**Product**
A tracked, cable-fed robot that cleans the floors of commercial pools.

**Who needs it and why**
- A rental firm places it with hotels, schools and public baths. It works at night; changing staff lift, drop and drag it.
- Depot fitters must renew worn scrubbing parts and damaged outer parts with hand tools, without opening the drive.

**Volume**
- 3,000 a year.

**Cleaning**
- Travels at 10 m/min or more and steers on the spot.
- Scrubs at least 450 mm of floor width per pass, and to within 20 mm of a side wall.
- Filters at least 25 m³/h at 50 micron and holds 2 kg of wet dirt.
- Crosses drain covers standing 20 mm proud.
- Works six hours without a break.

**Handling**
- No more than 27 kg dry.
- Fits a rack space 680 mm long, 680 mm wide and 430 mm high.
- Can be lifted from either end; each lifting point takes 400 N upward.
- Sinks by itself within a minute and drains as it is lifted.
- Dirt is emptied at the poolside without tools.

**Environment**
- Chlorinated or salted water, sun on the deck, depth to 5 m (0.5 bar).
- Electrical parts to IP68.

**Must mate with**
- The poolside supply: 29 V DC, 13 A running, 25 A for two seconds. No more than 30 V DC in the water, to IEC 60364-7-702.
- The floating cable: 9 mm sheath under a 16 mm foamed jacket, with about 25 V at its end. Its IP68 plug has two power and two data poles and fits a socket for a 20 mm hole.

**The maker**
A mid-sized equipment builder with its own assembly hall and the trade's usual suppliers: foundries, machinists, sheet-metal shops, plastics and rubber moulders, textile converters, electronics houses and stockists.

## Design

Positions are in mm: x aft from midway between the axles, "out" from the middle plane, z up from the floor.

**What the brief turns into**

1. **Three load cases rule the structure.**
   - Lifting: 24 kg plus 2 kg of dirt is 255 N. A 400 N handle leaves 145 N for about 15 kg of water still inside.
   - Depth: 0.5 bar on a sealed box 152 × 296 presses its lid with 2.2 kN.
   - Jamming: one blocked brush can take a whole track motor's torque.

**Where the bulky things go**

2. **Filter behind, motors in front.** Stacking them needs 195 (box top) + 185 (cartridge) + 82 (lid and outlets) = 462 mm, over the 430 limit. Side by side, the robot is 382 high.

3. **One dry box for four motors.** Separate cans would each need a closure and a cable gland. One box has one lid joint, four shaft passages and one socket. Everything else floods, so only the box resists depth. It is ribbed PP-GF30; 16 screws pull its lid hard onto the rim, and a 4 mm cord in a 3 mm groove is squeezed 25 %.

4. **Shafts leave through stainless housings.** Each carries two pressure seals with grease between them. Its nut draws it against the wall, so the groove alone sets the O-ring's squeeze: 2.5 in 1.9, or 24 %. The metal also leads motor heat into the water.

**Moving and scrubbing from two motors**

5. **A stock H-profile timing belt is the track.** It has 78 teeth of 12.7 on 32-tooth wheels, which sets the axles 292.1 apart. Aramid cords hold its pitch, and a central guide keeps it on the wheels.

6. **The 104 rpm gearmotors need one more stage.** Direct drive gives 104 × 0.406 m = 42 m/min. An 18-tooth pinion inside a 66-tooth ring in the front wheel brings it to 11.5 m/min. The two motors lie end to end across the box.

7. **The rollers are geared from the wheels.** Their own motors would add wet shaft passages. Gears of 54, 41 and 20 teeth in each arm turn the rollers 2.7 times as fast as the wheels, about 77 rpm.
   - Need per track: two rollers at an assumed 0.5 N m each take 2 × 0.5 × 2.7 = 2.7 N m at the wheel. An assumed traction of 13 N takes 13 × 0.065 = 0.8 N m. The drive is rated at 5 and limited to 6.
   - Jam: 6 / 2.7 = 2.2 N m, or 148 N on the roller pinion. 148 / (8 × 1.5 × 0.32) = 39 MPa, which acetal bears for short spells.

8. **The rollers ride on swinging arms.** The fins stand only 15 mm over the sleeve, so a fixed roller would jack the tracks off a 20 mm cover. The arms swing 27° up and 6° down, which moves the roller about 55 mm up and 12 mm down.

9. **Side brushes are the outermost parts.** Rollers and side brushes share a radius of 42.5, so both reach the floor. Fins on the leading roller wind dirt toward the middle.

10. **Fixed 12 mm stainless axles carry wheels and arms.** A 250 N track pull acts 23 mm beyond the axle's seat. Even if the M10 thread bore it without the collar's help, that is 250 × 23 / 53 = 108 MPa, about half of what 316 bears. Steel spacers in the chassis wall take the nut's clamp, so plastic cannot creep under it.

**Getting water through, air out and dirt held**

11. **A pleated cartridge, not a plain screen.** At 25 m³/h a plain cylinder of 0.077 m² sees 90 mm/s. The pleats give about 0.32 m² and 22 mm/s. About 1.8 l of space round the cartridge, plus the ears, holds the dirt.

12. **Two axial pumps blow upward.** Blades with a mean pitch of 40 sweep about 50 m³/h at 2,800 rpm without slip, which leaves room for losses. Each should take about 0.3 N m × 293 rad/s = 88 W from a 90 W motor. The upward jets press the tracks down.

13. **Valves and vents decide whether it sinks.** Silicone valves keep dirt in when the pumps stop. The filter chamber alone could trap about 5 l of air, or 49 N of lift, against an estimated flooded weight of 35 N. Two 5 mm holes in the lid's liner vent it. Screened ports flood the chassis; six flapped grids, 130 cm² in all, drain it.

**Hands, knocks and the cable**

14. **The bumpers are the handles.** They are tough PP and are unscrewed from outside; the rear one also needs the cable unplugged and drawn out. Screws carry their load into the chassis and the deck. Two small rollers under the rear bumper ride over the pool's edge.

15. **The cable changes without opening the dry box.** A clamp on the deck grips the sheath and takes its pull. The socket sits on a tower of the box just under the deck, and the plug stands up through it. The motors draw 2 × 4.8 + 2 × 1.25 = 12.1 A; their limits add up to 22.4 A.

**Making**

- At 3,000 a year, the large shells and repeated plastic pieces are injection moulded, with draft, 3 to 4 mm main walls and rounded inside corners.
- ASA covers the large surfaces in the sun; ABS serves inside, underneath and for the small outlets. Acetal serves for wheels, gears and bushes that run wet.
- Sleeves, skirts and side brushes are moulded TPE. Flat valves, sponge gaskets and mesh are die-cut. Drain flaps and the box cord are pressed in moulds.
- Wet metal is 316: shafts, axles and housings are turned, spacers laser-cut. Roller tubes are sawn from pressure pipe.
- Bought: motors, seals, track belts, cartridge, socket, coupling discs and fasteners.

**Assembly and depot work**

1. Fit valves, skirts, intake plate, flaps, screen and axles to the chassis.
2. Build the motor box on the bench, leak-test it, lower it onto two dowels and screw it down.
3. Fit the drive pinions from outside. Slide each track on with both its wheels, then pull the rear axle back.
4. Add deck, bumpers, impellers and their cover, and the cable.
5. Hold up each roller; add arms, gears and side brushes.
6. Add filter, floats, lid and side covers.

A worn sleeve unwraps after six screws, with its roller in place. The filter lifts out by its bail once the lid is open. The motor unit lifts out with the tracks on.

**Check against the brief**

The model doesn't yet have the changes required below before release: it still has the unslimmed arms and the weaker rear handle, and it lacks the separate gear lids and the control that holds the pumps back and ends current peaks in time.

- Speed: met, 11.5 m/min against 10. Steering on the spot: separate tracks allow it; their grip against the brushes' drag is to be tested.
- Scrubbed width: met, 2 × (240 + 14) = 508 mm, over the 450. A 29 mm strip behind each arm and 6 mm in the middle stay unbrushed, so passes must overlap.
- Side wall: to be tested. It is 11 mm on sizes, but the fins' outer corners start 0.4 mm off the floor and rely on bending.
- Flow: to be tested; the estimate is 31 m³/h through a clean 50 micron cartridge.
- Dirt, 2 kg: to be tested; the space is tight.
- 20 mm covers: missed at the edges. Screw heads under the plate clear 26 mm, but the arms outside the tracks clear only 9. Before release the arms must be slimmed under the axles to clear more than 20; whether their tips, at 12, ride up by swinging is to be tested.
- Six hours: to be tested. A clogged cartridge may raise pump torque to 0.34 N m, above the rated 0.3. Before release the control board must be made to slow the pumps and hold each at 4.8 A, which costs flow. The motors also lose nearly 100 W in the closed box; how hot it gets must be worked out.
- Mass: met, 24 kg of 27. Size: met, 606 × 594 × 382 in 680 × 680 × 430.
- Drops and dragging: not shown. The knocks on axles, arms and bumpers must be worked out and tried before release.
- Lifting, 400 N: to be tested on both handles. Hung quite full from one end, at about 660 N, the rear slot's corners may yield, so staff must let it drain. Some won't wait, and it could fall on their feet: before release the rear handle must be strengthened to bear 660 N with the margin usual for lifting handles, and both handles be tested so.
- Sinking: to be tested; flooding should take about 40 s. Draining: to be tested, level and hung from each end.
- Emptying without tools: met. Depot changes with hand tools: met for sleeves, side brushes, bumpers and side covers; to be tried for the lid, whose hinge pins are driven in; missed for a broken arm cover, which exposes the gears behind it. Before release each arm needs a separate gear lid under its cover; the room for it has to be worked out.
- Depth and IP68: the seals are rated 2.5 bar; the box is to be tested.
- Water and sun: materials chosen for both, but chlorine attacks acetal and salt can pit 316 in crevices. Ageing is to be tested; wheels, gears and bushes need another plastic if they fail, and steel parts a more resistant grade.
- Supply: missed with a clogged cartridge, and to be tested. The motors draw 12.1 A with a clean cartridge, but at 0.34 N m a pump they would draw 2 × 4.8 × 0.34 / 0.3 + 2.5 = 13.4 A, over the 13. With the pumps held back and the track motors at their limit of 1.5 A each, it is 2 × 4.8 + 2 × 1.5 = 12.6 A at most. The limits' 22.4 A is under the 25, but the board must also end such a peak within two seconds. Voltage: met, 29 V of 30. Cable and plug: met; clamp, grommet and socket are for 9, 16 and 20 mm.

Two more points stay open. The arm gears run flooded, so grit will wear them: their life must be tested, and the arms' vents screened if it is short. The trailing roller winds dirt outward; if too much is left behind, its two sleeves must swap sides, which then suits forward travel only.

design.py (build123d, millimetres) builds the pieces and their assembly, and ends with product, the parts list, where each made piece names the folder of its shop programs. Its other words: bodies: what moves as one, the first standing still; joins: how the copies of a body hold; joints: a tree, each at 0 in the pose drawn; after: joints that move first; holds_by: the pair that keeps a setting, or hand, or load; stops: copies that meet at the end of a range; loops: pins that close a linkage; couples: gears, screws, belts and cables; springs: their two ends; cables: drawn only; order: each copy with the way it comes from, and how far; show: about six seconds of the product at work; comes_out: pulls right out; limbs: a latch, tab or flap that bends as part of its piece; yearly: how many are made in a year; spec: the ratings, loads, sizes and flows of such a product; drives: what moves each axis; tools: tool points with their payload. Part 1 of 4:

FILE: design.py
"""Tracked pool floor cleaner. The nose points to -x, the left side to -y;"out" is the distance from the middle plane."""
import functools
import math

from build123d import *
from build123d.topology import topo_explore_connected_faces


DRAFT = 1.0
DEEP_DRAFT = 0.6
SHUT_OFF = 4  # the lean of edges at which a mould's halves shut on each other
SKIN = 3.0
WALL = 4.0
SEAM = 0.6
GATE_RELIEF = 1  # the depth of a pocket that takes the stub of a neighbour's gate
WALL_FILLET, SKIN_FILLET, RIB_FILLET = WALL / 2, SKIN / 2, 0.8  # in the mouldings' inside corners
FLOOR_PLANE, SIDE_PLANE, END_PLANE = Plane.XY, Plane.XZ, Plane.YZ
SIDES = (-1, 1)

# Tracks and wheels
BELT_PITCH, WHEEL_TEETH, SPAN_TEETH = 12.7, 32, 23  # ISO 5296 profile H, 78 teeth
AXLE_X, AXLE_Z, AXLE_D = SPAN_TEETH * BELT_PITCH / 2, 70, 12
BELT_WIDTH, BELT_TOOTH = 38.1, (2.29, 4.45, 6.12)  # a tooth's height, and its width at tip and root
BELT_GUIDE = (4, 3.2, 6)  # the same of the K6 guide along its middle
WHEEL_R, WHEEL_GROOVE = 64, (3.05, 4.2, 6.4)  # ISO 5294: the belt's cords lie 0.69 outside this radius
GUIDE_GROOVE = (4.5, 3.3, 6.6)
WHEEL_IN = 194
WHEEL_WEB = 209.5
WHEEL_OUT = 229
HUB_OUT = 259
HUB_D, HUB_FLATS, WHEEL_MIDDLE = 25, 22, WHEEL_WEB + 1.5
BUSH_D = 18
BUSH_LENGTH, BUSH_TAPER = 10, 0.1
BUSH_FLANGE_D, BUSH_FLANGE = 27, 1.5
PRESS, PLAY = 0.08, 0.25
AXLE_END, AXLE_FLATS = 274, 8
AXLE_SEAT, AXLE_COLLAR_D = 188, 20
AXLE_WASHER_D, AXLE_WASHER = 34, 3  # ISO 7094 M10
SPACER_SIZE, SPACER, AXLE_SLIDE = (24, 21, 5), 5, 1  # its length, height and corner; its thickness; how far the axle slides each way in it
PAD_OUT = AXLE_SEAT - AXLE_WASHER
PAD_IN, PAD_HALF = PAD_OUT - SPACER, AXLE_WASHER_D / 2 + AXLE_SLIDE + 2.5
SPACER_X = (-AXLE_X - AXLE_SLIDE, AXLE_X)  # the track draws the front axle to the end of its slot; the rear one is pulled back with 250 N and clamped
AXLE_THREAD, AXLE_TAIL = 10, 24  # M10
SPACER_SLOT = AXLE_THREAD + 0.2
CLIP_GROOVE_D, CLIP_THICK = 9, 1.1  # DIN 6799 9
COLLAR_OUT, CLIP_AT = WHEEL_IN - BUSH_FLANGE - 0.2, HUB_OUT + BUSH_FLANGE + 0.2
AXLE_PROFILE = [(AXLE_THREAD / 2 - 1, AXLE_SEAT - AXLE_TAIL), (AXLE_THREAD / 2, AXLE_SEAT - AXLE_TAIL + 1), (AXLE_THREAD / 2, AXLE_SEAT), (AXLE_COLLAR_D / 2, AXLE_SEAT),
                (AXLE_COLLAR_D / 2, COLLAR_OUT), (AXLE_D / 2, COLLAR_OUT), (AXLE_D / 2, AXLE_END - 0.8), (AXLE_D / 2 - 0.8, AXLE_END)]
AXLE_FLAT_LENGTH, AXLE_RUN_OUT, CENTRE_HOLE = 6, 5, 1.5
MODULE, BACKLASH = 1.5, 0.25
RING_TEETH, DRIVE_TEETH = 66, 18
RING_ROOT, RING_WALL = MODULE * (RING_TEETH / 2 + 1.25), 2.6
DRIVE_Z = AXLE_Z + MODULE * (RING_TEETH - DRIVE_TEETH) / 2
JOURNAL_BORE, JOURNAL_FLATS, JOURNAL_CHAMFER = 16, 13, 0.8  # the pinion's shaft and its reamed bush
JOURNAL_D = JOURNAL_BORE - 0.2
JOURNAL_BUSH_D, JOURNAL_FLANGE_D, JOURNAL_BUSH_LENGTH = 20, 26, 13.3
PINION_IN, PINION_OUT, JOURNAL_END = WHEEL_IN + 0.1, WHEEL_WEB - 0.5, WHEEL_WEB - 1
COUPLING_D, COUPLING_IN, COUPLING_OUT, SET_SCREW_AT = 25, 156.3, 166.3, 161.3
TENON_WIDTH, TENON, DISC_LENGTH, DISC_PLAY = 6, 4.5, 11.6, 0.2
DISC_IN = COUPLING_OUT + DISC_PLAY
JOURNAL_IN = DISC_IN + DISC_LENGTH + DISC_PLAY

# Arms and brushes
SUN_TEETH = 54
IDLER_TEETH = 41
PINION_TEETH = 20
GEAR_WIDTH = 8
IDLER_AT = MODULE * (SUN_TEETH + IDLER_TEETH) / 2
ARM_LENGTH = IDLER_AT + MODULE * (IDLER_TEETH + PINION_TEETH) / 2
ARM_R, ARM_TIP_R = 61, 30
ARM_IN, ARM_SEAM, ARM_OUT = 247, 258, 275
ARM_COLLAR, GEAR_IN = 240.3, 251
ARM_SCREWS = (-53, IDLER_AT)
ARM_POST_D, ARM_POST_TOP, ARM_SCREW_SEAT = 10, 262.5, 266
LUG_ANGLE, LUG_SPAN, LUG_R = 33.5, 20, 71
ARM_LIFT, ARM_DROP = 27, 6  # what the lugs leave of the stop between them
ARM_DISH = [(0, 270.5), (40, 270.5), (66, 276)]  # radius about the roller, out
ARM_VENTS, ARM_VENT_DEPTH = [(-66, 14), (-16, 4), (0, 4), (16, 4), (66, 14)], 3.5  # angle about the roller, width
COVER_BUSH_AT = ARM_OUT - BUSH_LENGTH - 0.3
BRUSH_R, SLEEVE_D = 42.5, 55  # rollers and side brushes have one radius, so both bear on the floor
TUBE_D, TUBE_WALL = 50, 3.7  # pipe to EN 1452
TUBE_BORE, TUBE_BORED = 43.4, 13  # at each end, wider than any such pipe's own bore
ARM_SLOPE = math.degrees(math.asin((AXLE_Z - BRUSH_R) / ARM_LENGTH))  # the brushes just touch the floor, with their fins unbent
ROLLER_X = AXLE_X + ARM_LENGTH * math.cos(math.radians(ARM_SLOPE))
TUBE_IN, TUBE_OUT = 3, 243
FIN_PITCH, FIN_SLANT, FIN_SLITS = 12.5, 21, (-22, -8, 8, 22)  # the slits lie along the mould's pull
TONGUES, TONGUE_FINS, SLEEVE_SEAM = 6, 3, 1
FIN_ROWS = TONGUES * TONGUE_FINS
FIRST_FIN = (TUBE_IN + TUBE_OUT - (FIN_ROWS - 1) * FIN_PITCH) / 2
SLEEVE_SCREWS = [FIRST_FIN + (TONGUE_FINS * k + 0.5 + (k >= TONGUES / 2)) * FIN_PITCH for k in range(TONGUES)]  # one in each tongue
SLEEVE_PILOT, SLEEVE_CLEAR = 2.7, 3.8  # for 3.5 screws
SHAFT_TAPPED, SHAFT_DRILLED = 13, 17  # M5
SHAFT_GROOVE = (8, 223, 3)  # diameter, out, width: the hub's plastic keys into it
SHAFT_FLATS = 9
SHAFT_IN = 218
SHAFT_END = 290
ROD_D = 10
ROD_LENGTH, ROD_CHAMFER = 435.5, 2.5
FLOOD_HOLE_D, FLOOD_HOLE_R = 4, 14  # the tubes fill with water
HUB_FACE, HUB_END = ARM_COLLAR - BUSH_FLANGE - 0.3, SHAFT_IN - 20
HUB_BOSS_D, HUB_FUNNEL = 18, 3
BRUSH_IN = 272
BRUSH_OUT = 299
BRUSH_HUB_R = 29
BRUSH_FINS = 24
BRUSH_SEAT = SHAFT_END  # the washer bears on the shaft, not on the soft brush
WASHER_D, WASHER_THICK = 15, 1.2  # ISO 7093 M5

# Skin. A rail runs from the middle over the shoulder to the side crease:
# (middle x, z), (shoulder x, z), (crease x, z), height of the ridge, of the lid's flank and of its spine.
RAILS = [
    ((-299, 20), (-285, 20), (-231, 20), 0, 0, 0),
    ((-298, 55), (-284, 55), (-230, 55), 0, 0, 0),
    ((-297, 90), (-283, 90), (-229, 90), 0, 0, 0),
    ((-296, 125), (-282, 125), (-228, 125), 0, 0, 0),
    ((-294, 162), (-281, 162), (-227, 162), 0, 0, 0),
    ((-291, 198), (-279, 198), (-222, 188), 0, 0, 0),
    ((-281, 230), (-273, 232), (-212, 201), 0, 0, 0),
    ((-255, 260), (-256, 263), (-196, 209), 0, 0, 0),
    ((-220, 283), (-228, 289), (-176, 216), 1, 0, 0),
    ((-186, 302), (-194, 306), (-152, 224), 1, 1, 0),
    ((-151, 319), (-158, 319), (-124, 232), 2, 4, 1),
    ((-115, 330), (-119, 327), (-92, 238), 2, 10, 3),
    ((-78, 336), (-80, 332), (-60, 233), 3, 14, 11),
    ((-40, 339), (-40, 334), (-28, 222), 3, 16, 14),
    ((0, 340), (0, 335), (6, 222), 3, 16, 17),
    ((42, 340), (42, 335), (44, 235), 3, 15, 22),
    ((86, 340), (86, 334), (86, 246), 3, 13, 27),
    ((130, 339), (130, 332), (130, 254), 2, 9, 13),
    ((175, 338), (175, 330), (175, 260), 2, 4, 0),
    ((220, 335), (220, 328), (220, 265), 1, 0, 0),
    ((268, 330), (268, 325), (268, 270), 0, 0, 0),
    ((310, 326), (310, 322), (310, 274), 0, 0, 0),
    ((350, 322), (350, 319), (350, 278), 0, 0, 0),
]
# Stations across the top: out, share of the middle line, of the ridge, of the flank and of the spine.
STATIONS = [(0, 1, 0, 1, 1), (19, 1, 0, 1, 0.98), (36, 1, 0, 1, 0.86), (50, 1, 0, 0.98, 0.52), (64, 1, 0, 0.96, 0.16), (80, 1, 0, 0.98, 0),
            (96, 1, 0, 1, 0), (112, 0.98, 0, 0.92, 0), (127, 0.86, 0, 0.44, 0), (142, 0.62, 0.1, 0.14, 0), (157, 0.36, 0.4, 0, 0),
            (171, 0.19, 0.85, 0, 0), (184, 0.1, 1, 0, 0), (197, 0.05, 0.3, 0, 0), (211, 0.02, 0, 0, 0), (226, 0, 0, 0, 0)]
SHOULDER_OUT = 226
SHOULDER_R = 44
SHOULDER_ANGLES = (20, 40, 60, 78)
SIDE_OUT = 275
FLANGE_IN = 256
SIDE_OUTLINE = [(-340, 122, 0), (-128, 160, 46), (-80, 116, 60), (-55, 34, 9), (65, 34, 9), (84, 146, 48), (216, 163, 42), (340, 312, 0), (340, 420, 0), (-340, 420, 0)]
SIDE_ROLL = [(FLANGE_IN - 1, 0.6), (267, 0), (272, -2), (276, -8)]
FRONT_SEAM = [(-340, 0, 0), (-204, 0, 0), (-212, 186, 24), (-276, 218, 12), (-340, 214, 0)]
REAR_SEAM = [(250, 150, 0), (360, 150, 0), (360, 360, 0), (269, 360, 0), (269, 270, 0), (254, 260, 16)]
SIDE_SCREWS = [(-187, 188), (-40, 207), (186, 227), (49, 90), (-29, 55)]
WELL_D, WELL_SEAT, WELL_WALL = 11, 263, 2.4
POST_D, POST_BORE, POST_END = 10.8, 5.6, WELL_SEAT - WELL_WALL
COVER_SOCKETS, COVER_SOCKET = SIDE_SCREWS[1:3], 3  # these two wells go over their posts and locate the cover
COVER_SLOT = 0.6  # the rear one has so much more room each way along x
COVER_GAP = 2  # between the two covers at the nose, for the mouldings' scatter
TOP_SCREWS = [(-250, 253), (214, 317)]  # x, height of the seat
VENTS = [(226, -232, -200), (226, -174, -140), (226, -112, -72), (167, -258, -244), (167, -230, -202), (167, -176, -143), (167, -112, -72)]
VENT_WIDTH = 2
FIN_IN = ARM_SEAM + WALL + 2
FIN_R = (ARM_R + 2.5, 83)
FIN_SPAN = (ARM_SLOPE - LUG_ANGLE + LUG_SPAN / 2 + ARM_DROP, 31)
WINDOW_R = 91

# Lid
LID_FRONT, LID_REAR = -222, 210
LID_HALF = [(LID_REAR, 108, 8), (130, 156, 220), (-160, 156, 150), (-210, 120, 12), (LID_FRONT, 120, 3)]
HINGE_X, HINGE_Z, HINGE_OUT = -217.5, 278, 83
LID_NOTCH, LID_NOTCH_DEPTH = (90, 104), 4
LID_RIB_X, LID_RIB_OUT, LID_RIB_DEPTH = (-192, -20), 128, 16
KNUCKLE_R, LID_GAP, LID_OPEN = 4.5, 4, 88
STOP_R, STOP_ANGLE = 30, 6  # the lid's stop pins, from its hinge
PIN_D, PIN_LENGTH = 4, 16  # ISO 8742
PIN_TIGHT, PIN_LOOSE, PIN_MOUTH = 3.97, 4.3, 5  # reamed, drilled, countersunk
OUTLETS = [(-89, 349, -1), (122, 367, 1)]  # x, z, the way it leans
OUTLET_D = 78
OUTLET_TILT = 20
OUTLET_DEPTH = 15
TURRET = [(-42, 64), (-22, 54), (-8, 48), (4, 43)]  # height over the outlet's rim, radius; its back has draft
LATCH_X = 202
LATCH_Z = 329
LATCH_HALF = 42
LATCH_FRONT = 167
LATCH_REAR = 225
POCKET_Z, CATCH_Z, LATCH_TURN = 322, 284, 11
PADDLE = [(LATCH_FRONT, 339.5, 0), (205, 334.4, 0), (211, 338, 3), (LATCH_REAR, 345, 0), (LATCH_REAR, 348, 0), (205, 338, 8), (LATCH_FRONT, 343, 0)]
HOOK_HALF = 12.5
NOSE_OUT = 10
HOOK_X = LATCH_X + 3
LATCH_SEAT = LATCH_HALF + 8
LATCH_SEAT_FACE = LATCH_SEAT + 1.3
SPRING_X = 180
SPRING_TOP = 337
SPRING_D = 8
SPRING_WIRE = 0.8
SPRING_FREE = 20
CATCH_LENGTH, CATCH_OUT = 36, 16.2
LID_FOAM, CARTRIDGE_LAP = 5, 5
LINER_Z = 303.5
LINER_FRONT = -138
LINER_REAR = 191
LINER_HALF = 122
TOWER_Z = 322
LINER_SCREWS = [(x, side * 110) for x in (-100, 10, 166) for side in SIDES]

# Bumpers
BUMPER_FLOOR = [(-330, 160, 0), (-280, 144, 30), (-200, 142, 0), (-200, 300, 0), (-330, 300, 0)]
LIP_PLAN = [(-300, 100, 300), (-294, 279, 42), (-200, 281, 0)]
LIP_SIDE = [(-330, 158, 0), (-200, 155, 0), (-200, 196, 0), (-296, 168, 20), (-330, 167, 0)]
SURROUND_SIDE = [(-303, 130, 0), (-226, 130, 0), (-226, 288, 0), (-282, 248, 90), (-303, 192, 110)]
SURROUND_PLAN = [(-200, 150, 0), (-277, 150, 0), (-308, 76, 0)]
SURROUND_HALF = [(135, 132, 0), (135, 208, 0), (100, 212, 18), (78, 274, 18)]
GRIP_HALF = [(70, 217, 7), (63, 266, 7)]
GRIP_BACK, GRIP_RIM = -243, 3
BAR_BACK, FINGER_HALF = -272, 62  # the pocket opens into the notch, so the fingers go round the bar in front of it
NOTCH_HALF, NOTCH_Z, NOTCH_CORNER = 72, 162, 5
FRONT_BAR_RIB = (125, 175)  # its half length and height
FRONT_BAR_WEB = 19  # two more webs stand so far out, and carry the flange that the fingers lift by
NOTCH_POST, POCKET_POST = (62, 153), (57, 228)  # out and height of the handle's posts, behind the notch and behind the pocket
GRIP_POSTS = [(side * out, z) for out, z in (NOTCH_POST, POCKET_POST) for side in SIDES]
GRIP_BOLT_OUT, GRIP_BOLT_Z = 52, 255
GIRDER_Z, GIRDER_HALF, GIRDER_RIB = (NOTCH_POST[1], 174), 114, 59  # its two shelves, their half length at full depth, and where its ribs stand
FRONT_POSTS, FRONT_POST_END = [(side * out, 192) for out in (82, 122) for side in SIDES], -262
FRONT_POST_D, FRONT_SOCKET = 11.8, 8
FRONT_SLOTS = (0, 0.8, 0.8, 0.8)  # the first socket is round; the others have so much more room each way along y
REAR_SECTION = [(275, 150, 0), (275.5, 272, 200), (266, 325, 38), (60, 331, 900)]
REAR_ROLL = [(218, 3.4), (269, 0), (286, -1.2), (292, -3.6), (296, -8), (297, -13)]
REAR_SIDE = [(200, 140, 0), (292, 253, 50), (303, 300, 0), (303, 380, 0), (200, 380, 0)]
REAR_SIDE_ROLL = [(250, 0), (264, -2), (272, -6), (280, -15)]
REAR_PAD = [(248, 229, 0), (256, 229, 2), (280, 256, 6), (282, 271, 2), (248, 271, 0)]
REAR_PAD_HEIGHT = 1.4
PATCH_FRONT = 222
PATCH_HALF, PATCH_CORNER = 84, 6
SLOT_X = (238, 276)
SLOT_HALF, SLOT_TOP, SLOT_TILT, SLOT_RIM = 66, 332, 4, 5
REAR_BAR_RIB = (SLOT_HALF + 3, 316)
GRIP_GROOVES, GRIP_GROOVE_PITCH = 5, 20
RECESS_HALF, RECESS_BACK = [(70, 252, 6), (68, 288, 6)], 240
RECESS_WALL, INLET_AT, GROMMET_D = 4.5, (35, 270), 26  # the cable's plug passes through the grommet's hole
REAR_POSTS = [(side * 150, 229) for side in SIDES]
REAR_POST_END = 246
REAR_BOLT_OUT = 59
REAR_BOLT_Z = 270

# Chassis and deck
TUB_Z, LEAN_Z, DECK_Z = 34, 215, 240
TUB_HALF = 184
TUB_FRONT = -210
TUB_CORNER = -204
TUB_REAR = 164
TUB_LEAN = 36
BULGE = 80
BULGE_R = 150
DECK_TOP = DECK_Z + WALL
TUB_GATE, TUB_GATE_POCKET = (-5, 0), 10
DECK_HALF = [(256, 44, 20), (236, 88, 8), (216, 98, 10), (216, 205, 6), (228, 212, 6), (228, 240, 8), (-256, 240, 12), (-256, 214, 8), (-224, 200, 10), (-224, 96, 10), (-227, 78, 6),
             (GRIP_BACK + WALL, 66, 2), (GRIP_BACK + WALL, 38, 2), (-227, 28, 6)]
DECK_SCREWS = [(x, side * out) for x, out in ((-221, 20), (-221, 70), (-150, 195), (-5, 195), (140, 195), (211, 122), (229, 80), (243, 54)) for side in SIDES]
DECK_RIBS, SCREW_DEPTH = (-230, -110, 20, 160), 13.5
FRAME_X = DECK_SCREWS[0][0] + 7
PROP_X, PROP_OUT, PROP_TOP = 218.5, ((24, 35), (49, 86)), 332
CROSS_HALF, CROSS_TOP, CROSS_UNDER = (84, 68), 264, 14  # the cross wall's half length over and under the deck
TAB_HALF, REAR_TAB_INNER = 11, 8  # each side of a handle's bolt; the rear tabs leave room for the grommet's flange
BRACE, BRACE_TOP = ((PROP_X, 82), (166, 184)), 274
FORK_X, FORK_OUT, FORK_Z, LEAD_D = (30, 100), 157, 272, 9
JACKET_D = 16  # the foamed jacket that floats the cable; it ends just inside the grommet
CLAMP_AT, CLAMP_ANGLE, CLAMP_SPAN, CLAMP_THICK = (186, 90), 27, 20, 4
CLAMP_Z = INLET_AT[1] + LEAD_D / 2 - 1  # it squeezes the cable by 1
FLOAT_X = (-95, 135)  # the floats trim the flooded robot to about 35 N
FLOAT_OUT = 216
FLOAT_HALF = 16
FLOAT_TOP = 314
FLOAT_PEGS = (-70, 110)
FLOAT_PEG_D = 14
PLATE_X = (-118, 208)
PLATE_SCREWS = [(x, side * 168) for x in (-108, 0, 108) for side in SIDES] + [(20, 0), (150, 0)]
SKIRT_OUT = 182
SKIRT_HALF = 118
SKIRT_LOW = 6
SKIRT_SLITS = 5
SKIRT_PITCH = 41
INTAKE_X, INTAKE_OUT, FUNNEL_Z = (26, 80), (32, 140), 86
FUNNEL_CORNERS = (4, 24)  # in front, and behind, where the axle's nut passes
INTAKE_WINDOWS, INTAKE_BAR = 5, 5  # the bars carry the shut valve, and stop what would wedge beside the cartridge
PLATE_Z = TUB_Z - WALL
FLAP = 1.5
FLAP_RECESS = 1.2
SKIRT_WALL = 2
SKIRT_RECESS = 1.7
SKIRT_IN = 160
FLAP_X, FLAP_ROOT, FLAP_OUT = (INTAKE_X[0] - 19, INTAKE_X[1] + 5), INTAKE_X[0] - 5, sum(INTAKE_OUT) / 2
FLAP_LIFT, FLAP_PEGS = 50, [(FLAP_X[0] + 6, y) for y in (-35, 35)]
SHELF = [(TUB_REAR + 30, PLATE_Z, 14), (PLATE_X[1] + 4, PLATE_Z + 14, 0), (PLATE_X[1] + 1, PLATE_Z + 16.6, 0), (TUB_REAR + 28.5, TUB_Z, 10), (PLATE_X[0], TUB_Z, 0), (PLATE_X[0], PLATE_Z, 0)]
DRAINS = [(10, TUB_Z + WALL + 0.5), (-AXLE_X, 147), (AXLE_X, 147)]  # x and sill, in each side wall: level or hung from either handle, some lie low
DRAIN_SLOTS, DRAIN_PITCH, DRAIN_SLOT = 6, 9, (6, 60)
DRAIN_FLAP, DRAIN_FLAP_SIZE, DRAIN_LAP = 2, (62, 79), 4
DRAIN_PLUGS, DRAIN_PLUG_D = [(x, 70) for x in (-22, 0, 22)], 4
GUARD_SCREW_OUT, GUARD_SCREW_Z = 20, 92
FLOOD_PORTS, FLOOD_PORT_D = [(y, 62) for y in (-45, -15, 15, 45)], 10  # the chassis fills through them in 40 s
SCREEN, SCREEN_HALF, SCREEN_Z = 0.3, 67, (52, 84)
GUARD_HALF, GUARD_X, GUARD_Z, GUARD_WALL = 76, -216, (48, 140), 2.5
SUNK_D = 7.5
GUARD_SCREWS = [(side * GUARD_SCREW_OUT, GUARD_SCREW_Z) for side in SIDES]
GUARD_SLOTS, GUARD_SLOT_PITCH, GUARD_SLOT = 13, 10, (4.4, 24)
GUARD_SLITS, GUARD_SLIT_PITCH, GUARD_SLIT, GUARD_SLIT_OUT = 3, 5, (2.4, 7), 48  # a group beside each screw
EDGE_X, EDGE_OUT, EDGE_Z = 246, 93, 180
EDGE_D, EDGE_WIDTH = 24, 8

# Filter
FILTER_X = 85
CHAMBER_R = 97
CHAMBER_Z = 115
CHAMBER_TOP = 300
SEAT_FOAM = 4
SEAT_Z = DECK_TOP + 0.7 * SEAT_FOAM
RISER_OUT, RISER_HALF, RISER_WIDTH, RISER_CORNER = 121, 54, 36, 17
EAR_IN, EAR_OUT = 50, RISER_OUT + RISER_WIDTH / 2
FLANGE_RING, FLANGE_EAR, GUIDE_OUT, GUIDE_TOP = 11, 17, 104, 268
NOTCH_FLOOR = 251
EAR_TOP = 274
CAP_TOP = 291
CAP_SCREW = (RISER_HALF + 11, 108)
CAP_SCREWS = [(way * CAP_SCREW[0], side * CAP_SCREW[1]) for side in SIDES for way in SIDES]
BAIL_R, BAIL_Z, BAIL_WIDTH = 106, CAP_TOP + 2.3, (4, 12)  # its width at the ends and in the middle
CARTRIDGE_D = 150
CARTRIDGE_BORE = 110
BASE_SCREWS = 6
BASE_SCREW_R = 85
CHAMBER_GATE_POCKET = 6
AIR_HOLES, AIR_HOLE_D = [(FILTER_X, out) for out in (0, 85)], 5  # in the lid's liner: as the robot sinks, they vent the cartridge and the chamber round it

# Motor unit and pumps
BOX_X = (-186, -34)
BOX_HALF = 148
BOX_Z = 58
BOX_TOP = 195
BOX_FLANGE, BOX_RIM = 12.5, 3.5
BOX_LUGS = [(x, side * 168) for x in (-178, -46) for side in SIDES]
BOX_DOWELS, BOX_DOWEL_D = [(-60, side * 168) for side in SIDES], 5
BOX_SCREWS = [(x, y) for x in (BOX_X[0] - 7, BOX_X[1] + 7) for y in (-120, -60, 0, 60, 120)] + [(x, side * (BOX_HALF + 7)) for x in (-172, -110, -48) for side in SIDES]
MOTOR_SEAT, SEAT_HALF, SEAT_CORNER = 144.1, 35, 8  # milled square, 0.4 to 0.8 deep under the O-ring
MOTOR_BOLTS = 4
MOTOR_BOLT_R = 24
MOTOR_PILOT = 2
SEAL_D = 22
SEAL_WIDTH = 6
MOTOR_PILOT_D = SEAL_D - 0.04
CORD, CORD_GROOVE = 4, (3, 5.2)  # the box's gasket, and the depth and width of its groove
CORD_AT = CORD / 2 - WALL - 0.6
HOUSING_D, HOUSING_FLANGE, HOUSING_TOP, HOUSING_BORE = 60, 5, 16.5, 16
SEAT_TOP, HOUSING_FACE_D, HOUSING_BEVEL = DRIVE_Z + HOUSING_D / 2 + 0.1, 2 * (SEAT_HALF - SEAT_CORNER), 1
SPIGOT_D, SPIGOT_PITCH, SPIGOT_PLAIN, NUT_FLATS, NUT_THICK, NUT_PAD_D = 30, 1.5, 3, 36, 5, 42  # M30 x 1.5
SEAL_AT = (MOTOR_PILOT + 0.3, HOUSING_TOP - SEAL_WIDTH)
O_RING, O_GROOVE = (32, 2.5), (31, 37.6, 1.9)  # bore and cord; the groove's diameters and depth
HOUSING_HOLE, HOUSING_SUNK, LEAD_IN = 4.5, 9.2, 0.4
BOX_ROOF, BOX_LID_TOP = BOX_TOP - WALL, BOX_Z - CORD_GROOVE[0]
PUMP_FACE, GEARMOTOR_FACE = BOX_ROOF - HOUSING_FLANGE, MOTOR_SEAT - HOUSING_FLANGE
BOX_RIBS, BOX_END_RIBS, BOX_BOSS_TOP = (-80, -16, 16, 80), (-100, -66), BOX_Z + 13
BOX_LID_RIBS, BOX_LID_SPINES, BOX_LID_RIB_DEPTH = (-110, -72, -22, 22, 72, 110), (-135, -85), 12
DRIVE_SHAFT_D = 10
DRIVE_SHAFT_FLAT = 9.5
GEARMOTOR_LENGTH = 112
PUMP_SHAFT_D = 8
PUMP_LENGTH = 106
PUMP_X = -76
PUMP_OUT = 48
IMPELLER_D, TIP_GAP = 79, 1
IMPELLER_Z = 252
IMPELLER_HEIGHT = 24
IMPELLER_BOSS_D, IMPELLER_WALL, IMPELLER_NOSE = 13.8, 2.2, 4
BLADE_ROOT = 19  # the hub is half as wide as the blades, so that no water runs back along it
BLADE_PITCH = (48, 32)  # at root and tip; left-handed: turning counter-clockwise from above, it lifts the water
BLADE_THICK, BLADE_EDGE = (2.4, 1.5), 0.8  # along its middle at root and tip, and at its leading and trailing edges
BLADE_SPAN, BLADE_CAMBER = 72, 1.1
PUMPS = [(PUMP_X, side * PUMP_OUT) for side in SIDES]
IMPELLER_SEAT = IMPELLER_Z + IMPELLER_HEIGHT - 4
SHROUD_R, SHROUD_TOP, SHROUD_PLATE = IMPELLER_D / 2 + TIP_GAP, CHAMBER_TOP, (94, 204)
VANE_Z = SHROUD_TOP - 14
SHROUD_GATE, SHROUD_GATE_POCKET = (PUMP_X + 24, 0), 6
SHROUD_SCREWS = [(PUMP_X + dx, side * 96) for dx in (-40, 40) for side in SIDES]
SOCKET_AT, SOCKET_D, SOCKET_FLANGE_D, PLUG_TOP = (-70, 120), 20, 26, 33
BOX_HEADROOM = 1  # under the deck
SOCKET_TOWER_D, SOCKET_Z = 42, DECK_Z - BOX_HEADROOM
BOARD_X = -146
BOARD_Z = 176
BOARD_SIZE = (62, 220)
BOARD_HOLES = [(dx, y) for dx in (-26, 26) for y in (-105, 0, 105)]
BOARD_THICK, BOARD_CORNER, PLUG_HEIGHT = 1.6, 3, 11
SUPPLY_PLUG, DRIVE_PLUG, PUMP_PLUG = (12, 90), (-12, 10), (12, 10)  # from the board's middle; the motors' plugs lie on both sides
GUARD_RINGS, GUARD_VANES = (11.3, 21.4, 31.5), 4  # gaps of about 8 keep fingers out
SACHET = (-170, -110, -20, 20, 6)

# Holes for ISO 7049 tapping screws
PILOT, CLEAR, BOSS_D = 3.3, 4.6, 8.5  # for 4.2 screws
LONG_PILOT, LONG_CLEAR = 3.8, 5.4  # for 4.8 screws


def slope(degrees):
    return math.tan(math.radians(degrees))


def polar(radius, degrees):
    return radius * math.cos(math.radians(degrees)), radius * math.sin(math.radians(degrees))


def outline(corners, grow=0.0):
    """A closed wire through corners (u, v, radius) that run counter-clockwise, moved outward by grow."""
    spots, runs = [Vector(u, v) for u, v, _ in corners], []
    for k, spot in enumerate(spots):
        a, b = (spot - spots[k - 1]).normalized(), (spots[(k + 1) % len(spots)] - spot).normalized()
        turn = math.atan2(a.cross(b).Z, a.dot(b))
        mitre = Vector(a.Y + b.Y, -a.X - b.X).normalized()
        spot += mitre * (grow / math.cos(turn / 2))
        radius = max(corners[k][2] + math.copysign(1, turn) * grow, 0.4) if corners[k][2] else 0
        back = radius * abs(math.tan(turn / 2))
        runs.append((spot - a * back, spot - mitre * math.copysign(radius / math.cos(turn / 2) - radius, turn), spot + b * back))
    edges = []
    for k, (start, middle, end) in enumerate(runs):
        edges.append(Edge.make_line(runs[k - 1][2], start))
        if corners[k][2]:
            edges.append(Edge.make_three_point_arc(start, middle, end))
    return Wire(edges)


def oblong(u0, u1, v0, v1, radius=0):
    u0, u1, v0, v1 = *sorted((u0, u1)), *sorted((v0, v1))
    return [(u0, v0, radius), (u1, v0, radius), (u1, v1, radius), (u0, v1, radius)]


def slot(r, long):
    """The corners of a round of that radius, drawn out by long each way along u."""
    return oblong(-r - long, r + long, -r, r, r - 0.05)


def plan(half):
    """The corners of one side in plan, and their mirror image."""
    return half + [(u, -v, r) for u, v, r in half[::-1] if v]


def front(half):
    """The corners of one side as seen from an end, and their mirror image."""
    return half + [(-u, v, r) for u, v, r in half[::-1] if u]


def stack(corners, levels, plane=FLOOR_PLANE, grow=0.0):
    """The outline lofted through levels (height, growth)."""
    return Solid.make_loft([plane.offset(height) * outline(corners, grow + more) for height, more in levels], ruled=True)


def slab(corners, start, end, plane=FLOOR_PLANE, grow=0.0, draft=0.0, edge=0.0):
    """The outline extruded from start to end; it narrows by draft on the way, and its far edge is rounded."""
    if draft:
        solid = stack(corners, [(start, 0), (end, -slope(draft) * abs(end - start))], plane, grow)
    else:
        solid = Solid.extrude(Face(plane.offset(start) * outline(corners, grow)), plane.z_dir * (end - start))
    return solid.fillet(edge, solid.faces().sort_by(Axis(plane.origin, plane.z_dir * (end - start)))[-1].edges()) if edge else solid


def rounded_foot(solid, radius):
    return solid.fillet(radius, solid.faces().sort_by(Axis.Z)[0].edges())


def rib(profile, out, half, root, tip, plane=FLOOR_PLANE):
    """A profile in the side view, twice half thick at root; it thins by its draft toward tip, across the plane."""
    xs, zs, _ = zip(*profile)
    corners = oblong(min(xs) - 2, max(xs) + 2, -out - half, -out + half) if plane == FLOOR_PLANE else oblong(-out - half, -out + half, min(zs) - 2, max(zs) + 2)
    return slab(profile, out - half - 1, out + half + 1, SIDE_PLANE) & slab(corners, root, tip, plane, draft=DEEP_DRAFT)


def peg(d, start, end, draft=0.0, at=(0, 0), plane=FLOOR_PLANE):
    """A round boss or pin, d across at its end and wider by draft toward its start."""
    foot = Plane(plane.from_local_coords((*at, start)), plane.x_dir, plane.z_dir * math.copysign(1, end - start))
    length = abs(end - start)
    return Solid.make_cone(d / 2 + length * slope(draft), d / 2, length, foot) if draft else Solid.make_cylinder(d / 2, length, foot)


def pilot(d, mouth, end, at=(0, 0), plane=FLOOR_PLANE):
    """A cored hole for a tapping screw, about d across where the thread grips."""
    return peg(d + 0.15, end, mouth, -DEEP_DRAFT, at, plane)


def countersink(face, way, at, plane=SIDE_PLANE):
    """The lead-in of a pin's seat; way is 1 where the face looks along the plane's normal."""
    return peg(PIN_MOUTH - 2, face + way * 0.5, face - way, 45, at, plane)


def is_hollow(edge):
    """Whether the edge is an inside corner of its piece."""
    point = edge @ 0.5
    faces = [Face(face) for face in topo_explore_connected_faces(edge)]
    first, *others = (face.normal_at(point) for face in faces)
    along = next(own for own in faces[0].edges() if own.is_same(edge)) % 0.5
    return any(first.get_angle(other) > 30 and first.cross(other).dot(along) < 0 for other in others)


def roots(builder):
    """The inside corners that the last feature has left."""
    return builder.edges(Select.NEW).filter_by(is_hollow)


def flanks(builder):
    """The same of ribs up a wall, without their thin ends."""
    return roots(builder).filter_by(lambda edge: edge.length > 2 * WALL)


def gate_pocket(d, face, at):
    """In a face that looks up, under the gate of the piece that lies on it."""
    return peg(d, face + 1, face - GATE_RELIEF, 45, at)


def hexagon(across):
    return [(*polar(across / math.sqrt(3), 60 * k), 0) for k in range(6)]


def turned(profile):
    """The profile (radius, height) revolved about z."""
    return Solid.revolve(Face(Wire.make_polygon([(r, 0, z) for r, z in profile])), 360, Axis.Z)


def flatted(d, across, start, end, both=True, draft=0.0):
    """A round with two flats, or with one; like a peg it has its size at its end."""
    return peg(d, start, end, draft) & slab(oblong(-d, d, -across / 2, across / 2) if both else oblong(-d, d, -d, across - d / 2), end, start, draft=-draft)


def teeth(count, tip=1.0, root=1.25, thin=BACKLASH / 2, grow=0.0):
    """The outline of an involute spur gear of 20 degrees, with a tooth on +x."""
    pitch = MODULE * count / 2
    base, high, low = pitch * math.cos(math.radians(20)), pitch + tip * MODULE + grow, pitch - root * MODULE + grow
    involute = lambda r: math.sqrt(max(r * r / base / base - 1, 0)) - math.acos(min(base / r, 1))
    half = lambda r: math.degrees((math.pi * MODULE / 4 - thin / 2 + grow) / pitch + involute(pitch) - involute(r))
    edges = []
    for k in range(count):
        at, flank = 360 * k / count, (low, pitch, high)
        edges.append(Edge.make_three_point_arc(*(polar(r, at - half(r)) for r in flank)))
        edges.append(Edge.make_line(polar(high, at - half(high)), polar(high, at + half(high))))
        edges.append(Edge.make_three_point_arc(*(polar(r, at + half(r)) for r in flank[::-1])))
        edges.append(Edge.make_line(polar(low, at + half(low)), polar(low, at + 360 / count - half(low))))
    return Wire(edges)


def skin_net(lid):
    """The skin's points, station by station from the left crease to the right one."""
    rows = []
    for out, share, ridge_share, flank_share, spine_share in STATIONS:
        rows.append([Vector(sx + (mx - sx) * share, out, sz + (mz - sz) * share + ridge * ridge_share + lid * (flank * flank_share + spine * spine_share))
                     for (mx, mz), (sx, sz), _, ridge, flank, spine in RAILS])
    crest = rows[-1]
    along = [Vector(0, 0, 1), *((b - a).normalized() for a, b in zip(crest, crest[2:])), Vector(1, 0, 0)]
    for angle in SHOULDER_ANGLES:
        drop, out = polar(SHOULDER_R, angle)
        rows.append([p + Vector(t.Z, 0, -t.X) * (SHOULDER_R - drop) + Vector(0, out, 0) for p, t in zip(crest, along)])
    crease = [Vector(x, SIDE_OUT, z) for _, _, (x, z), *_ in RAILS]
    rows += [[p + (q - p) * 0.45 + Vector(0, 0.5, 0) for p, q in zip(rows[-1], crease)], crease]
    return [[Vector(p.X, -p.Y, p.Z) for p in row] for row in rows[:0:-1]] + rows


@functools.cache
def hull(depth=0.0, lid=False):
    """All that lies more than depth under the skin: a loft through the rails, closed by flat sides, back and bottom."""
    net, rails = skin_net(lid), []
    for k in range(len(RAILS)):
        points = []
        for j, row in enumerate(net):
            along = (row[min(k + 1, len(row) - 1)] - row[max(k - 1, 0)]).normalized()
            normal = Vector(0, row[k].Y, 0) if j in (0, len(net) - 1) else along.cross((net[j + 1][k] - row[k]).normalized() + (row[k] - net[j - 1][k]).normalized())
            point = row[k] - normal.normalized() * depth
            points.append(Vector(row[k].X if k == len(row) - 1 else point.X, point.Y, point.Z if k else row[k].Z))
        rails.append(Wire([Edge.make_spline(points, parameters=list(range(len(points))))]))
    top = Shell.make_loft(rails).face()
    left, *_, right = top.edges().sort_by(Axis.Y)
    low, *_, back = top.edges().sort_by(Axis.X)
    corners = [Vector(net[0][-1].X, side * (SIDE_OUT - depth), net[0][0].Z) for side in SIDES]
    fan = lambda edge, *spots: Face(Wire([edge, *Wire.make_polygon([(ends := edge.vertices().sort_by(Axis.Y))[0], *spots, ends[1]], close=False).edges()]))
    return Solid(Shell([top, fan(left, corners[0]), fan(right, corners[1]), fan(low, *corners), fan(back, *corners)]))


# ---------------------------------------------------------------- covers, lid and bumpers

def lid_opening(grow=0.0):
    corners = [(x - 2 * (x < 0), y, r) for x, y, r in LID_HALF[:-1]] + [(LID_FRONT - LID_GAP + grow, LID_HALF[-1][1], 0.5)]
    return slab(plan(corners), 250, 400, grow=grow)


def patch(grow=0.0):
    return slab(oblong(PATCH_FRONT, 330, -PATCH_HALF, PATCH_HALF, PATCH_CORNER), 315, 350, grow=grow)


def surround_outline(grow=0.0):
    return slab(front(SURROUND_HALF), -228, -320, END_PLANE, grow, DEEP_DRAFT)


def sector(r0, r1, a0, a1):
    """A piece of a ring, as a face."""
    rim = lambda r, a, b: Edge.make_three_point_arc(polar(r, a), polar(r, (a + b) / 2), polar(r, b))
    return Face(Wire([rim(r1, a0, a1), Edge.make_line(polar(r1, a1), polar(r0, a1)), rim(r0, a1, a0), Edge.make_line(polar(r0, a0), polar(r1, a0))]))


def at_both_axles(*parts):
    nose = [SIDE_PLANE * Pos(-AXLE_X, AXLE_Z) * part for part in parts]
    return nose + [part.mirror(Plane.YZ) for part in nose]


def stop_parts():
    """On the side cover, between the lugs of each arm: a curved fin with a closed block behind it, whose two ends are the stops."""
    high = ARM_SLOPE + LUG_ANGLE - LUG_SPAN / 2 - ARM_LIFT
    block = Solid.extrude(Pos(0, 0, FIN_IN) * sector(*FIN_R, FIN_SPAN[0], high), (0, 0, FLANGE_IN + 1 - FIN_IN))
    corners = [(*polar(r, a), SKIN + SKIN_FILLET) for r, a in ((FIN_R[0], FIN_SPAN[0]), (FIN_R[1], FIN_SPAN[0]), (FIN_R[1], high), (FIN_R[0], high))]
    return at_both_axles(Pos(0, 0, FIN_IN) * Solid.extrude(sector(*FIN_R, *FIN_SPAN), (0, 0, SKIN)) + block - slab(corners, FLANGE_IN, FIN_IN, grow=-SKIN - 0.15, draft=DRAFT, edge=RIB_FILLET))


def stop_windows(top=FIN_IN, grow=0.0):
    """The cover's flange is open behind the fins, for the core; it ends in the block's lower wall."""
    corners = [(*polar(r, a), 0) for r, a in ((ARM_R - 1, FIN_SPAN[0] + 1.4), (WINDOW_R, FIN_SPAN[0] + 1.4), (WINDOW_R, FIN_SPAN[1]), (ARM_R - 1, FIN_SPAN[1]))]
    return at_both_axles(slab(corners, top, FLANGE_IN - 1, grow=grow + 0.02, draft=-DRAFT))


def side_wells(grow=0.0, past=0.0):
    return [peg(WELL_D - 0.6 + 2 * grow, SIDE_OUT + past, WELL_SEAT - grow, 1.8, at, SIDE_PLANE) for at in SIDE_SCREWS]


def cover_sockets():
    r, outside, mouth = POST_D / 2 + 0.2, WELL_D / 2 + WELL_WALL - 0.4, POST_END - COVER_SOCKET
    ring = turned([(r, POST_END + 0.5), (r + 0.05, mouth + 0.7), (r + 0.7, mouth), (outside - 0.1, mouth), (outside, POST_END + 0.5)])
    slotted = peg(2 * outside - 0.1, POST_END + 0.5, mouth, DRAFT) - stack(slot(r, COVER_SLOT), [(mouth, 0.5), (mouth + 0.7, 0.05), (POST_END + 0.5, 0)])
    return [SIDE_PLANE * Pos(*at) * socket for at, socket in zip(COVER_SOCKETS, (ring, slotted))]


def top_wells(grow=0.0):
    return [peg(WELL_D - 1 + 2 * grow, z + 40, z - grow, 1.5, (x, -SHOULDER_OUT)) for x, z in TOP_SCREWS]


def cover_bounds():
    """Where the left cover ends: at the middle plane, the lid and the bumpers."""
    return [slab(oblong(-400, 400, -COVER_GAP / 2, 300), -10, 420), lid_opening(2 * SEAM), slab(oblong(LATCH_X, PATCH_FRONT + 1, -15, 15), 315, 350), patch(SEAM), surround_outline(SEAM),
            slab(FRONT_SEAM, -10, 300, SIDE_PLANE, SEAM), slab(REAR_SEAM, -10, 300, SIDE_PLANE, SEAM)]

@functools.cache
def make_left_cover(drilled=True):
    inboard = slab(oblong(-400, 400, -20, 420), -300, FLANGE_IN, SIDE_PLANE)
    with BuildPart() as room:
        add(stack(SIDE_OUTLINE, [(out - 1.5 * (out > 270), grow) for out, grow in SIDE_ROLL], SIDE_PLANE, -SKIN))
        add(inboard)
        add(hull(SKIN), mode=Mode.INTERSECT)
        add(side_wells(WELL_WALL, 1) + top_wells(WELL_WALL), mode=Mode.SUBTRACT)
        fillet(room.edges(Select.NEW), RIB_FILLET)
        add(cover_sockets(), mode=Mode.SUBTRACT)
    with BuildPart() as cover:
        add(stack(SIDE_OUTLINE, SIDE_ROLL, SIDE_PLANE))
        add(stop_windows(), mode=Mode.SUBTRACT)
        add([inboard, *stop_parts()])
        add(cover_bounds(), mode=Mode.SUBTRACT)
        add(hull(), mode=Mode.INTERSECT)
        add(room.part, mode=Mode.SUBTRACT)
        add(side_wells(0, 1) + top_wells(), mode=Mode.SUBTRACT)
        add([peg(LONG_CLEAR, WELL_SEAT + 1, FLANGE_IN, 0, at, SIDE_PLANE) for at in SIDE_SCREWS], mode=Mode.SUBTRACT)
        add([peg(CLEAR, z + 1, z - 5, 0, (x, -SHOULDER_OUT)) for x, z in TOP_SCREWS[:1 + drilled]], mode=Mode.SUBTRACT)
        add([slab(oblong(x0, x1, -out - VENT_WIDTH / 2, -out + VENT_WIDTH / 2), 245, 345, draft=-0.1) for out, x0, x1 in VENTS], mode=Mode.SUBTRACT)
    return cover.part


def make_right_cover(drilled=True):
    with BuildPart() as cover:
        add(make_left_cover(drilled))
        mirror(about=Plane.XZ, mode=Mode.REPLACE)
    return cover.part


def outlet_plane(x, z, way):
    lean = polar(1, 90 - way * OUTLET_TILT)
    return Plane((x, 0, z), (lean[1], 0, -lean[0]), (lean[0], 0, lean[1]))


def latch_pocket(grow=0.0, lean=DRAFT):
    return rounded_foot(slab(oblong(LATCH_FRONT - 2.5, 240, -LATCH_HALF - 1, LATCH_HALF + 1, 4), POCKET_Z - grow, 352, grow=grow, draft=-lean), SKIN_FILLET + grow)


@functools.cache
def lid_body(depth=0.0, lean=DRAFT):
    """All that lies more than depth under the lid's top: the spine with its turret and two slanted facets. The sides of the latch's pocket have that lean."""
    with BuildPart() as body:
        add(hull(depth, True))
        add(slab(oblong(-260, 250, -190, 190), 240, 420), mode=Mode.INTERSECT)
        add(Solid.make_loft([outlet_plane(*OUTLETS[1]).offset(h) * Wire.make_circle(r - depth) for h, r in TURRET]))
        add([outlet_plane(*outlet) * turned([(0, -depth), (48, -depth), (120, 22 - depth), (0, 22)]) for outlet in OUTLETS], mode=Mode.SUBTRACT)
        add(latch_pocket(depth, lean), mode=Mode.SUBTRACT)
    return body.part


def lid_bosses():
    """Under the lid: six bosses for the liner, a second seat for each pin of the latch, a rib on each side of the liner, and two cheeks for each hinge lug, with a tooth that meets the stop pin"""
    bosses = [peg(BOSS_D, 365, TOWER_Z, DEEP_DRAFT, at) - pilot(PILOT, TOWER_Z, 366, at) for at in LINER_SCREWS]
    tooth, low, back = polar(STOP_R, STOP_ANGLE - LID_OPEN)[0] - PIN_D / 2, -STOP_R - 2.3, STOP_R - 9
    cheek = [(HINGE_X + x, HINGE_Z + z, r) for x, z, r in ((-3.6, low, 0), (tooth - 0.03, low, 0), (tooth + 0.04, 2.6 - STOP_R, 0), (back, -6, 0), (back + 0.2, 5, 3), (60, 18.5, 0), (72, 50, 0), (-4.4, 50, 0))]
    seat = [(LATCH_X - 5, LATCH_Z - 5, 4), (LATCH_X + 5, LATCH_Z - 5, 4), (LATCH_X + 5.4, 345, 0), (LATCH_X - 5.4, 345, 0)]
    bosses += [rib(seat, side * LATCH_SEAT, 1.5, 345, LATCH_Z - 6) for side in SIDES]
    bosses += [slab(oblong(*LID_RIB_X, side * LID_RIB_OUT - 1.6, side * LID_RIB_OUT + 1.6), 352, 280, draft=DEEP_DRAFT) - hull(LID_RIB_DEPTH, True) for side in SIDES]
    return bosses + [rib(cheek, side * HINGE_OUT + way * 4, 2.25, HINGE_Z + 52, HINGE_Z + low - 1) for side in SIDES for way in SIDES]


def make_lid(drilled=True):
    with BuildPart() as room:
        add(lid_body(SKIN))
        add(lid_bosses(), mode=Mode.SUBTRACT)
        fillet(room.edges(Select.NEW), RIB_FILLET)
        round_pocket = room.edges().filter_by_position(Axis.X, LATCH_FRONT - 7, LID_REAR).filter_by_position(Axis.Y, -LATCH_HALF - 5, LATCH_HALF + 5)
        fillet(round_pocket.filter_by(lambda edge: edge.bounding_box().min.Z > LATCH_Z), RIB_FILLET)
    with BuildPart() as lid:
        add(lid_body())
        add(slab(plan(LID_HALF), DECK_TOP, 400), mode=Mode.INTERSECT)
        add(room.part, mode=Mode.SUBTRACT)
        add(peg(5, POCKET_Z - 1, POCKET_Z + 4, 3, (SPRING_X, 0)))
        add([peg(OUTLET_D, 326, 400, 0, (x, 0)) for x, _, _ in OUTLETS], mode=Mode.SUBTRACT)
        add([slab(oblong(LID_FRONT - 5, HINGE_X + 7, side * HINGE_OUT - 2.15, side * HINGE_OUT + 2.15), 270, 292) for side in SIDES], mode=Mode.SUBTRACT)
        add([slab(oblong(LID_FRONT - 5, LID_FRONT + LID_NOTCH_DEPTH, *(side * out for out in LID_NOTCH), 2), 270, 292) for side in SIDES], mode=Mode.SUBTRACT)
        add(slab(oblong(HOOK_X, LID_REAR + 1, -HOOK_HALF - 0.5, HOOK_HALF + 0.5), POCKET_Z - 5, POCKET_Z + 1), mode=Mode.SUBTRACT)
        if drilled:
            add(peg(PIN_LOOSE, -HINGE_OUT - 8, HINGE_OUT + 8, 0, (HINGE_X, HINGE_Z), SIDE_PLANE), mode=Mode.SUBTRACT)
            add(peg(PIN_TIGHT, -LATCH_SEAT - 2, LATCH_SEAT + 2, 0, (LATCH_X, LATCH_Z), SIDE_PLANE), mode=Mode.SUBTRACT)
            add([countersink(side * LATCH_SEAT_FACE, side, (LATCH_X, LATCH_Z)) for side in SIDES], mode=Mode.SUBTRACT)
    return lid.part


def make_outlet():
    """The black sleeve in each opening of the lid; its flange lies on the slanted facet."""
    facet = outlet_plane(0, 0, 1)
    with BuildPart() as outlet:
        add(peg(OUTLET_D - 0.9, 20, -32, DEEP_DRAFT))
        add(slab(oblong(-60, 60, -60, 60), -OUTLET_DEPTH, 1, facet), mode=Mode.INTERSECT)
        add(peg(OUTLET_D + 6, 0, 1.2, 20, plane=facet))
        add(peg(OUTLET_D - 5, 20, -32, DEEP_DRAFT), mode=Mode.SUBTRACT)
    return outlet.part


def make_latch(drilled=True):
    """A slam latch: the lid is pressed home against its foam until the noses snap under the catch; lifting the paddle's tail frees them."""
    nose_top = CATCH_Z - PIN_D / 2 - 0.2
    hook = [(HOOK_X - 0.16, 336, 0), (HOOK_X + 0.45, nose_top, 0), (HOOK_X + 0.55, nose_top - 10.3, 0), (HOOK_X + 3, nose_top - 10.3, 0), (HOOK_X + 3.7, 337.5, 0)]
    nose = [(HOOK_X + 1, nose_top, 0), (LATCH_X - 2.2, nose_top, 0), (LATCH_X - 3.4, nose_top - 0.6, 0), (LATCH_X - 3.4, nose_top - 1.2, 0), (HOOK_X + 0.7, nose_top - 10, 0), (HOOK_X + 1, nose_top - 10, 0)]
    spine = [(HOOK_X + 2, nose_top - 8, 0), (HOOK_X + 7.5, nose_top - 4, 0), (HOOK_X + 11, 342, 0), (HOOK_X + 2, 337.5, 0)]
    cheek = [(LATCH_X - 6, LATCH_Z - 4.5, 4), (LATCH_X + 5, LATCH_Z - 4.5, 4), (LATCH_X + 9, 337.8, 0), (223, 338, 0), (223.5, 346, 0), (205, 336.5, 0), (LATCH_X - 10, 338, 0)]
    stop_z = LATCH_Z + (POCKET_Z - LATCH_Z - (LATCH_FRONT + 2 - LATCH_X) * math.sin(math.radians(LATCH_TURN))) / math.cos(math.radians(LATCH_TURN))
    with BuildPart() as latch:
        add(slab(PADDLE, -LATCH_HALF, LATCH_HALF, SIDE_PLANE))
        add([rib(cheek, side * (LATCH_HALF - 1), 2.7, 347, 320) for side in SIDES])
        add(slab(oblong(LATCH_FRONT, LATCH_REAR, -LATCH_HALF, LATCH_HALF, 4), 349, 320, grow=0.1, draft=DEEP_DRAFT), mode=Mode.INTERSECT)
        add(rib(hook, 0, HOOK_HALF, 338, nose_top - 11))
        add([rib(spine, side * NOSE_OUT, 1.6, 343, nose_top - 11) for side in SIDES])
        add([rib(nose, side * NOSE_OUT, 1.6, nose_top + 0.5, nose_top - 11) for side in SIDES])
        add([slab(oblong(LATCH_FRONT + 2, LATCH_FRONT + 4.4, side * 16, side * 30), stop_z, 341, draft=-DRAFT) for side in SIDES])
        add(peg(5, 339, 334, 3, (SPRING_X, 0)))
        add(peg(SPRING_D + 2, 339.5, SPRING_TOP, 0, (SPRING_X, 0)))
        add(peg(2.4, 334, 338.5, 3, (SPRING_X, 0)), mode=Mode.SUBTRACT)
        if drilled:
            add(peg(PIN_LOOSE, -LATCH_HALF - 1, LATCH_HALF + 1, 0, (LATCH_X, LATCH_Z), SIDE_PLANE), mode=Mode.SUBTRACT)
    return latch.part


def make_latch_spring():
    with BuildPart() as spring:
        with BuildSketch():
            Circle(SPRING_D / 2)
            Circle(SPRING_D / 2 - SPRING_WIRE, mode=Mode.SUBTRACT)
        extrude(amount=SPRING_TOP - POCKET_Z)
    return spring.part


LINER_OUTLINE = oblong(LINER_FRONT, LINER_REAR, -LINER_HALF, LINER_HALF, 24)


def make_liner():
    """The lid's second wall: with the lid it makes the duct from the pumps to both outlets"""
    with BuildPart() as liner:
        add(rounded_foot(slab(LINER_OUTLINE, LINER_Z, 362, draft=-DRAFT), SKIN_FILLET + SKIN))
        add(rounded_foot(slab(LINER_OUTLINE, LINER_Z + SKIN, 363, grow=-SKIN + 0.05, draft=-DRAFT), SKIN_FILLET), mode=Mode.SUBTRACT)
        add(lid_body(SKIN + 0.3, SHUT_OFF), mode=Mode.INTERSECT)
        add([peg(13.5, LINER_Z + 1, TOWER_Z, DRAFT, at) for at in LINER_SCREWS])
        add([peg(9, LINER_Z - 1, TOWER_Z - SKIN, DRAFT, at) for at in LINER_SCREWS], mode=Mode.SUBTRACT)
        with Locations(*LINER_SCREWS):
            Hole(CLEAR / 2)
        with Locations(*PUMPS):
            Hole(IMPELLER_D / 2)
        with Locations(*AIR_HOLES):
            Hole(AIR_HOLE_D / 2)
    return liner.part


def make_lid_gasket():
    """Under the liner: it shuts the filter chamber and the cartridge, and joins the shrouds to the duct. Like the seat gasket it is soft closed-cell EPDM sponge,
    ASTM D1056 2A1, 20 kPa at 30 %, so the latch holds 75 N"""
    with BuildPart() as gasket:
        with BuildSketch():
            with Locations((FILTER_X, 0)):
                Circle(CHAMBER_R + 5)
                Circle(CARTRIDGE_D / 2 - CARTRIDGE_LAP, mode=Mode.SUBTRACT)
            with Locations((PUMP_X, 0)):
                SlotCenterToCenter(2 * PUMP_OUT, IMPELLER_D + 20, rotation=90)
            with Locations((PUMP_X + 55, 0)):
                Rectangle(40, 40)
            with Locations(*PUMPS):
                Circle(IMPELLER_D / 2, mode=Mode.SUBTRACT)
            with Locations(AIR_HOLES[1]):
                Circle(AIR_HOLE_D / 2 + 1.5, mode=Mode.SUBTRACT)
        extrude(amount=LID_FOAM)
    return gasket.part


@functools.cache
def front_bumper_body(depth=0.0):
    """All that lies more than depth inside the front bumper: band, lip and the surround of the hand pocket."""
    floor = slab(BUMPER_FLOOR, -290, 290, SIDE_PLANE, -depth)
    with BuildPart() as lip:
        add(slab(plan(LIP_PLAN[::-1]), 150, 200, grow=-depth))
        add(slab(LIP_SIDE, -290, 290, SIDE_PLANE, -depth), mode=Mode.INTERSECT)
    with BuildPart() as surround:
        add(slab([(x + 20 * (x > -230), z, r) for x, z, r in SURROUND_SIDE], -140, 140, SIDE_PLANE, -depth))
        add(slab(front(SURROUND_HALF), -205, -320, END_PLANE, 0.24 - depth, DEEP_DRAFT), mode=Mode.INTERSECT)
        add(slab(plan(SURROUND_PLAN), 120, 300, grow=-depth), mode=Mode.INTERSECT)
        add(floor, mode=Mode.INTERSECT)
    with BuildPart() as body:
        add(floor)
        add(hull(depth), mode=Mode.INTERSECT)
        add(lip.part)
        add(surround.part)
        add(slab(oblong(-NOTCH_HALF, NOTCH_HALF, 120, NOTCH_Z + 1.5, NOTCH_CORNER), -330, -195, END_PLANE, depth, DRAFT), mode=Mode.SUBTRACT)
    return body.part


def grip_pocket(grow=0.0):
    return slab(front(GRIP_HALF), -310, GRIP_BACK + grow * WALL / SKIN, END_PLANE, grow, DRAFT)


def finger_slot(start=NOTCH_Z - 10):
    return slab(oblong(BAR_BACK, GRIP_BACK, -FINGER_HALF, FINGER_HALF, 8), GRIP_HALF[0][1] + 2.5, start, grow=-1, draft=-DRAFT)


def bar_webs(out, low, high, root, tip):
    """Inside a bumper, a pair of webs across its handle's bar"""
    return [slab(oblong(side * out, side * (out + 3.4), low, high), root, tip, END_PLANE, draft=DEEP_DRAFT) for side in SIDES]


def bar_rib(half, z, root, tip):
    """And a rib along it"""
    return slab(oblong(-half, half, z - 1.6, z + 1.6), root, tip, END_PLANE, draft=DEEP_DRAFT)


def tub_gap(low=130):
    """Where the bumper gives way to the chassis and its girder; both steps widen toward the core."""
    steps = ((TUB_FRONT - 3, -190, TUB_HALF + 4), (GRIP_BACK + WALL, TUB_FRONT - 3, NOTCH_HALF + 6))
    return slab(plan([corner for x0, x1, out in steps for corner in ((x1, out + (x1 - x0) * slope(SHUT_OFF), 0), (x0, out, 0))]), low, 170)


def notch_webs():
    """Across the notch's rear corners, for the handle's lower screws"""
    out, low = NOTCH_POST[0], NOTCH_POST[1] - 9
    half = [(out - 18, NOTCH_Z + 1, 0), (out - 8, low, 6), (NOTCH_HALF + 1, low, 0), (NOTCH_HALF + 1, NOTCH_Z + 1, 0)]
    return [slab([(side * y, z, r) for y, z, r in half[::side]], GRIP_BACK + WALL, GRIP_BACK, END_PLANE, draft=DRAFT) for side in SIDES]


def front_socket(at, long):
    """It takes one of the chassis' posts: these locate the bumper and bear its knocks"""
    r, mouth = FRONT_POST_D / 2 + 0.15, FRONT_POST_END + FRONT_SOCKET
    if long:
        bore = stack(slot(r, long), [(mouth, 0.9), (mouth - 0.8, 0.1), (FRONT_POST_END, 0)]) + stack(slot(r, long), [(FRONT_POST_END, -1.3), (-300, -1.7)])
        return END_PLANE * Pos(*at) * (stack(slot(r, long), [(-300, 2.4), (mouth, 1.9)]) - bore)
    return END_PLANE * Pos(*at) * turned([(r - 1.7, -300), (r + 2.4, -300), (r + 1.9, mouth), (r + 0.9, mouth), (r + 0.1, mouth - 0.8), (r, FRONT_POST_END), (r - 1.3, FRONT_POST_END)])


GRIP_BOLTS = [(side * GRIP_BOLT_OUT, GRIP_BOLT_Z) for side in SIDES]
REAR_BOLTS = [(side * REAR_BOLT_OUT, REAR_BOLT_Z) for side in SIDES]
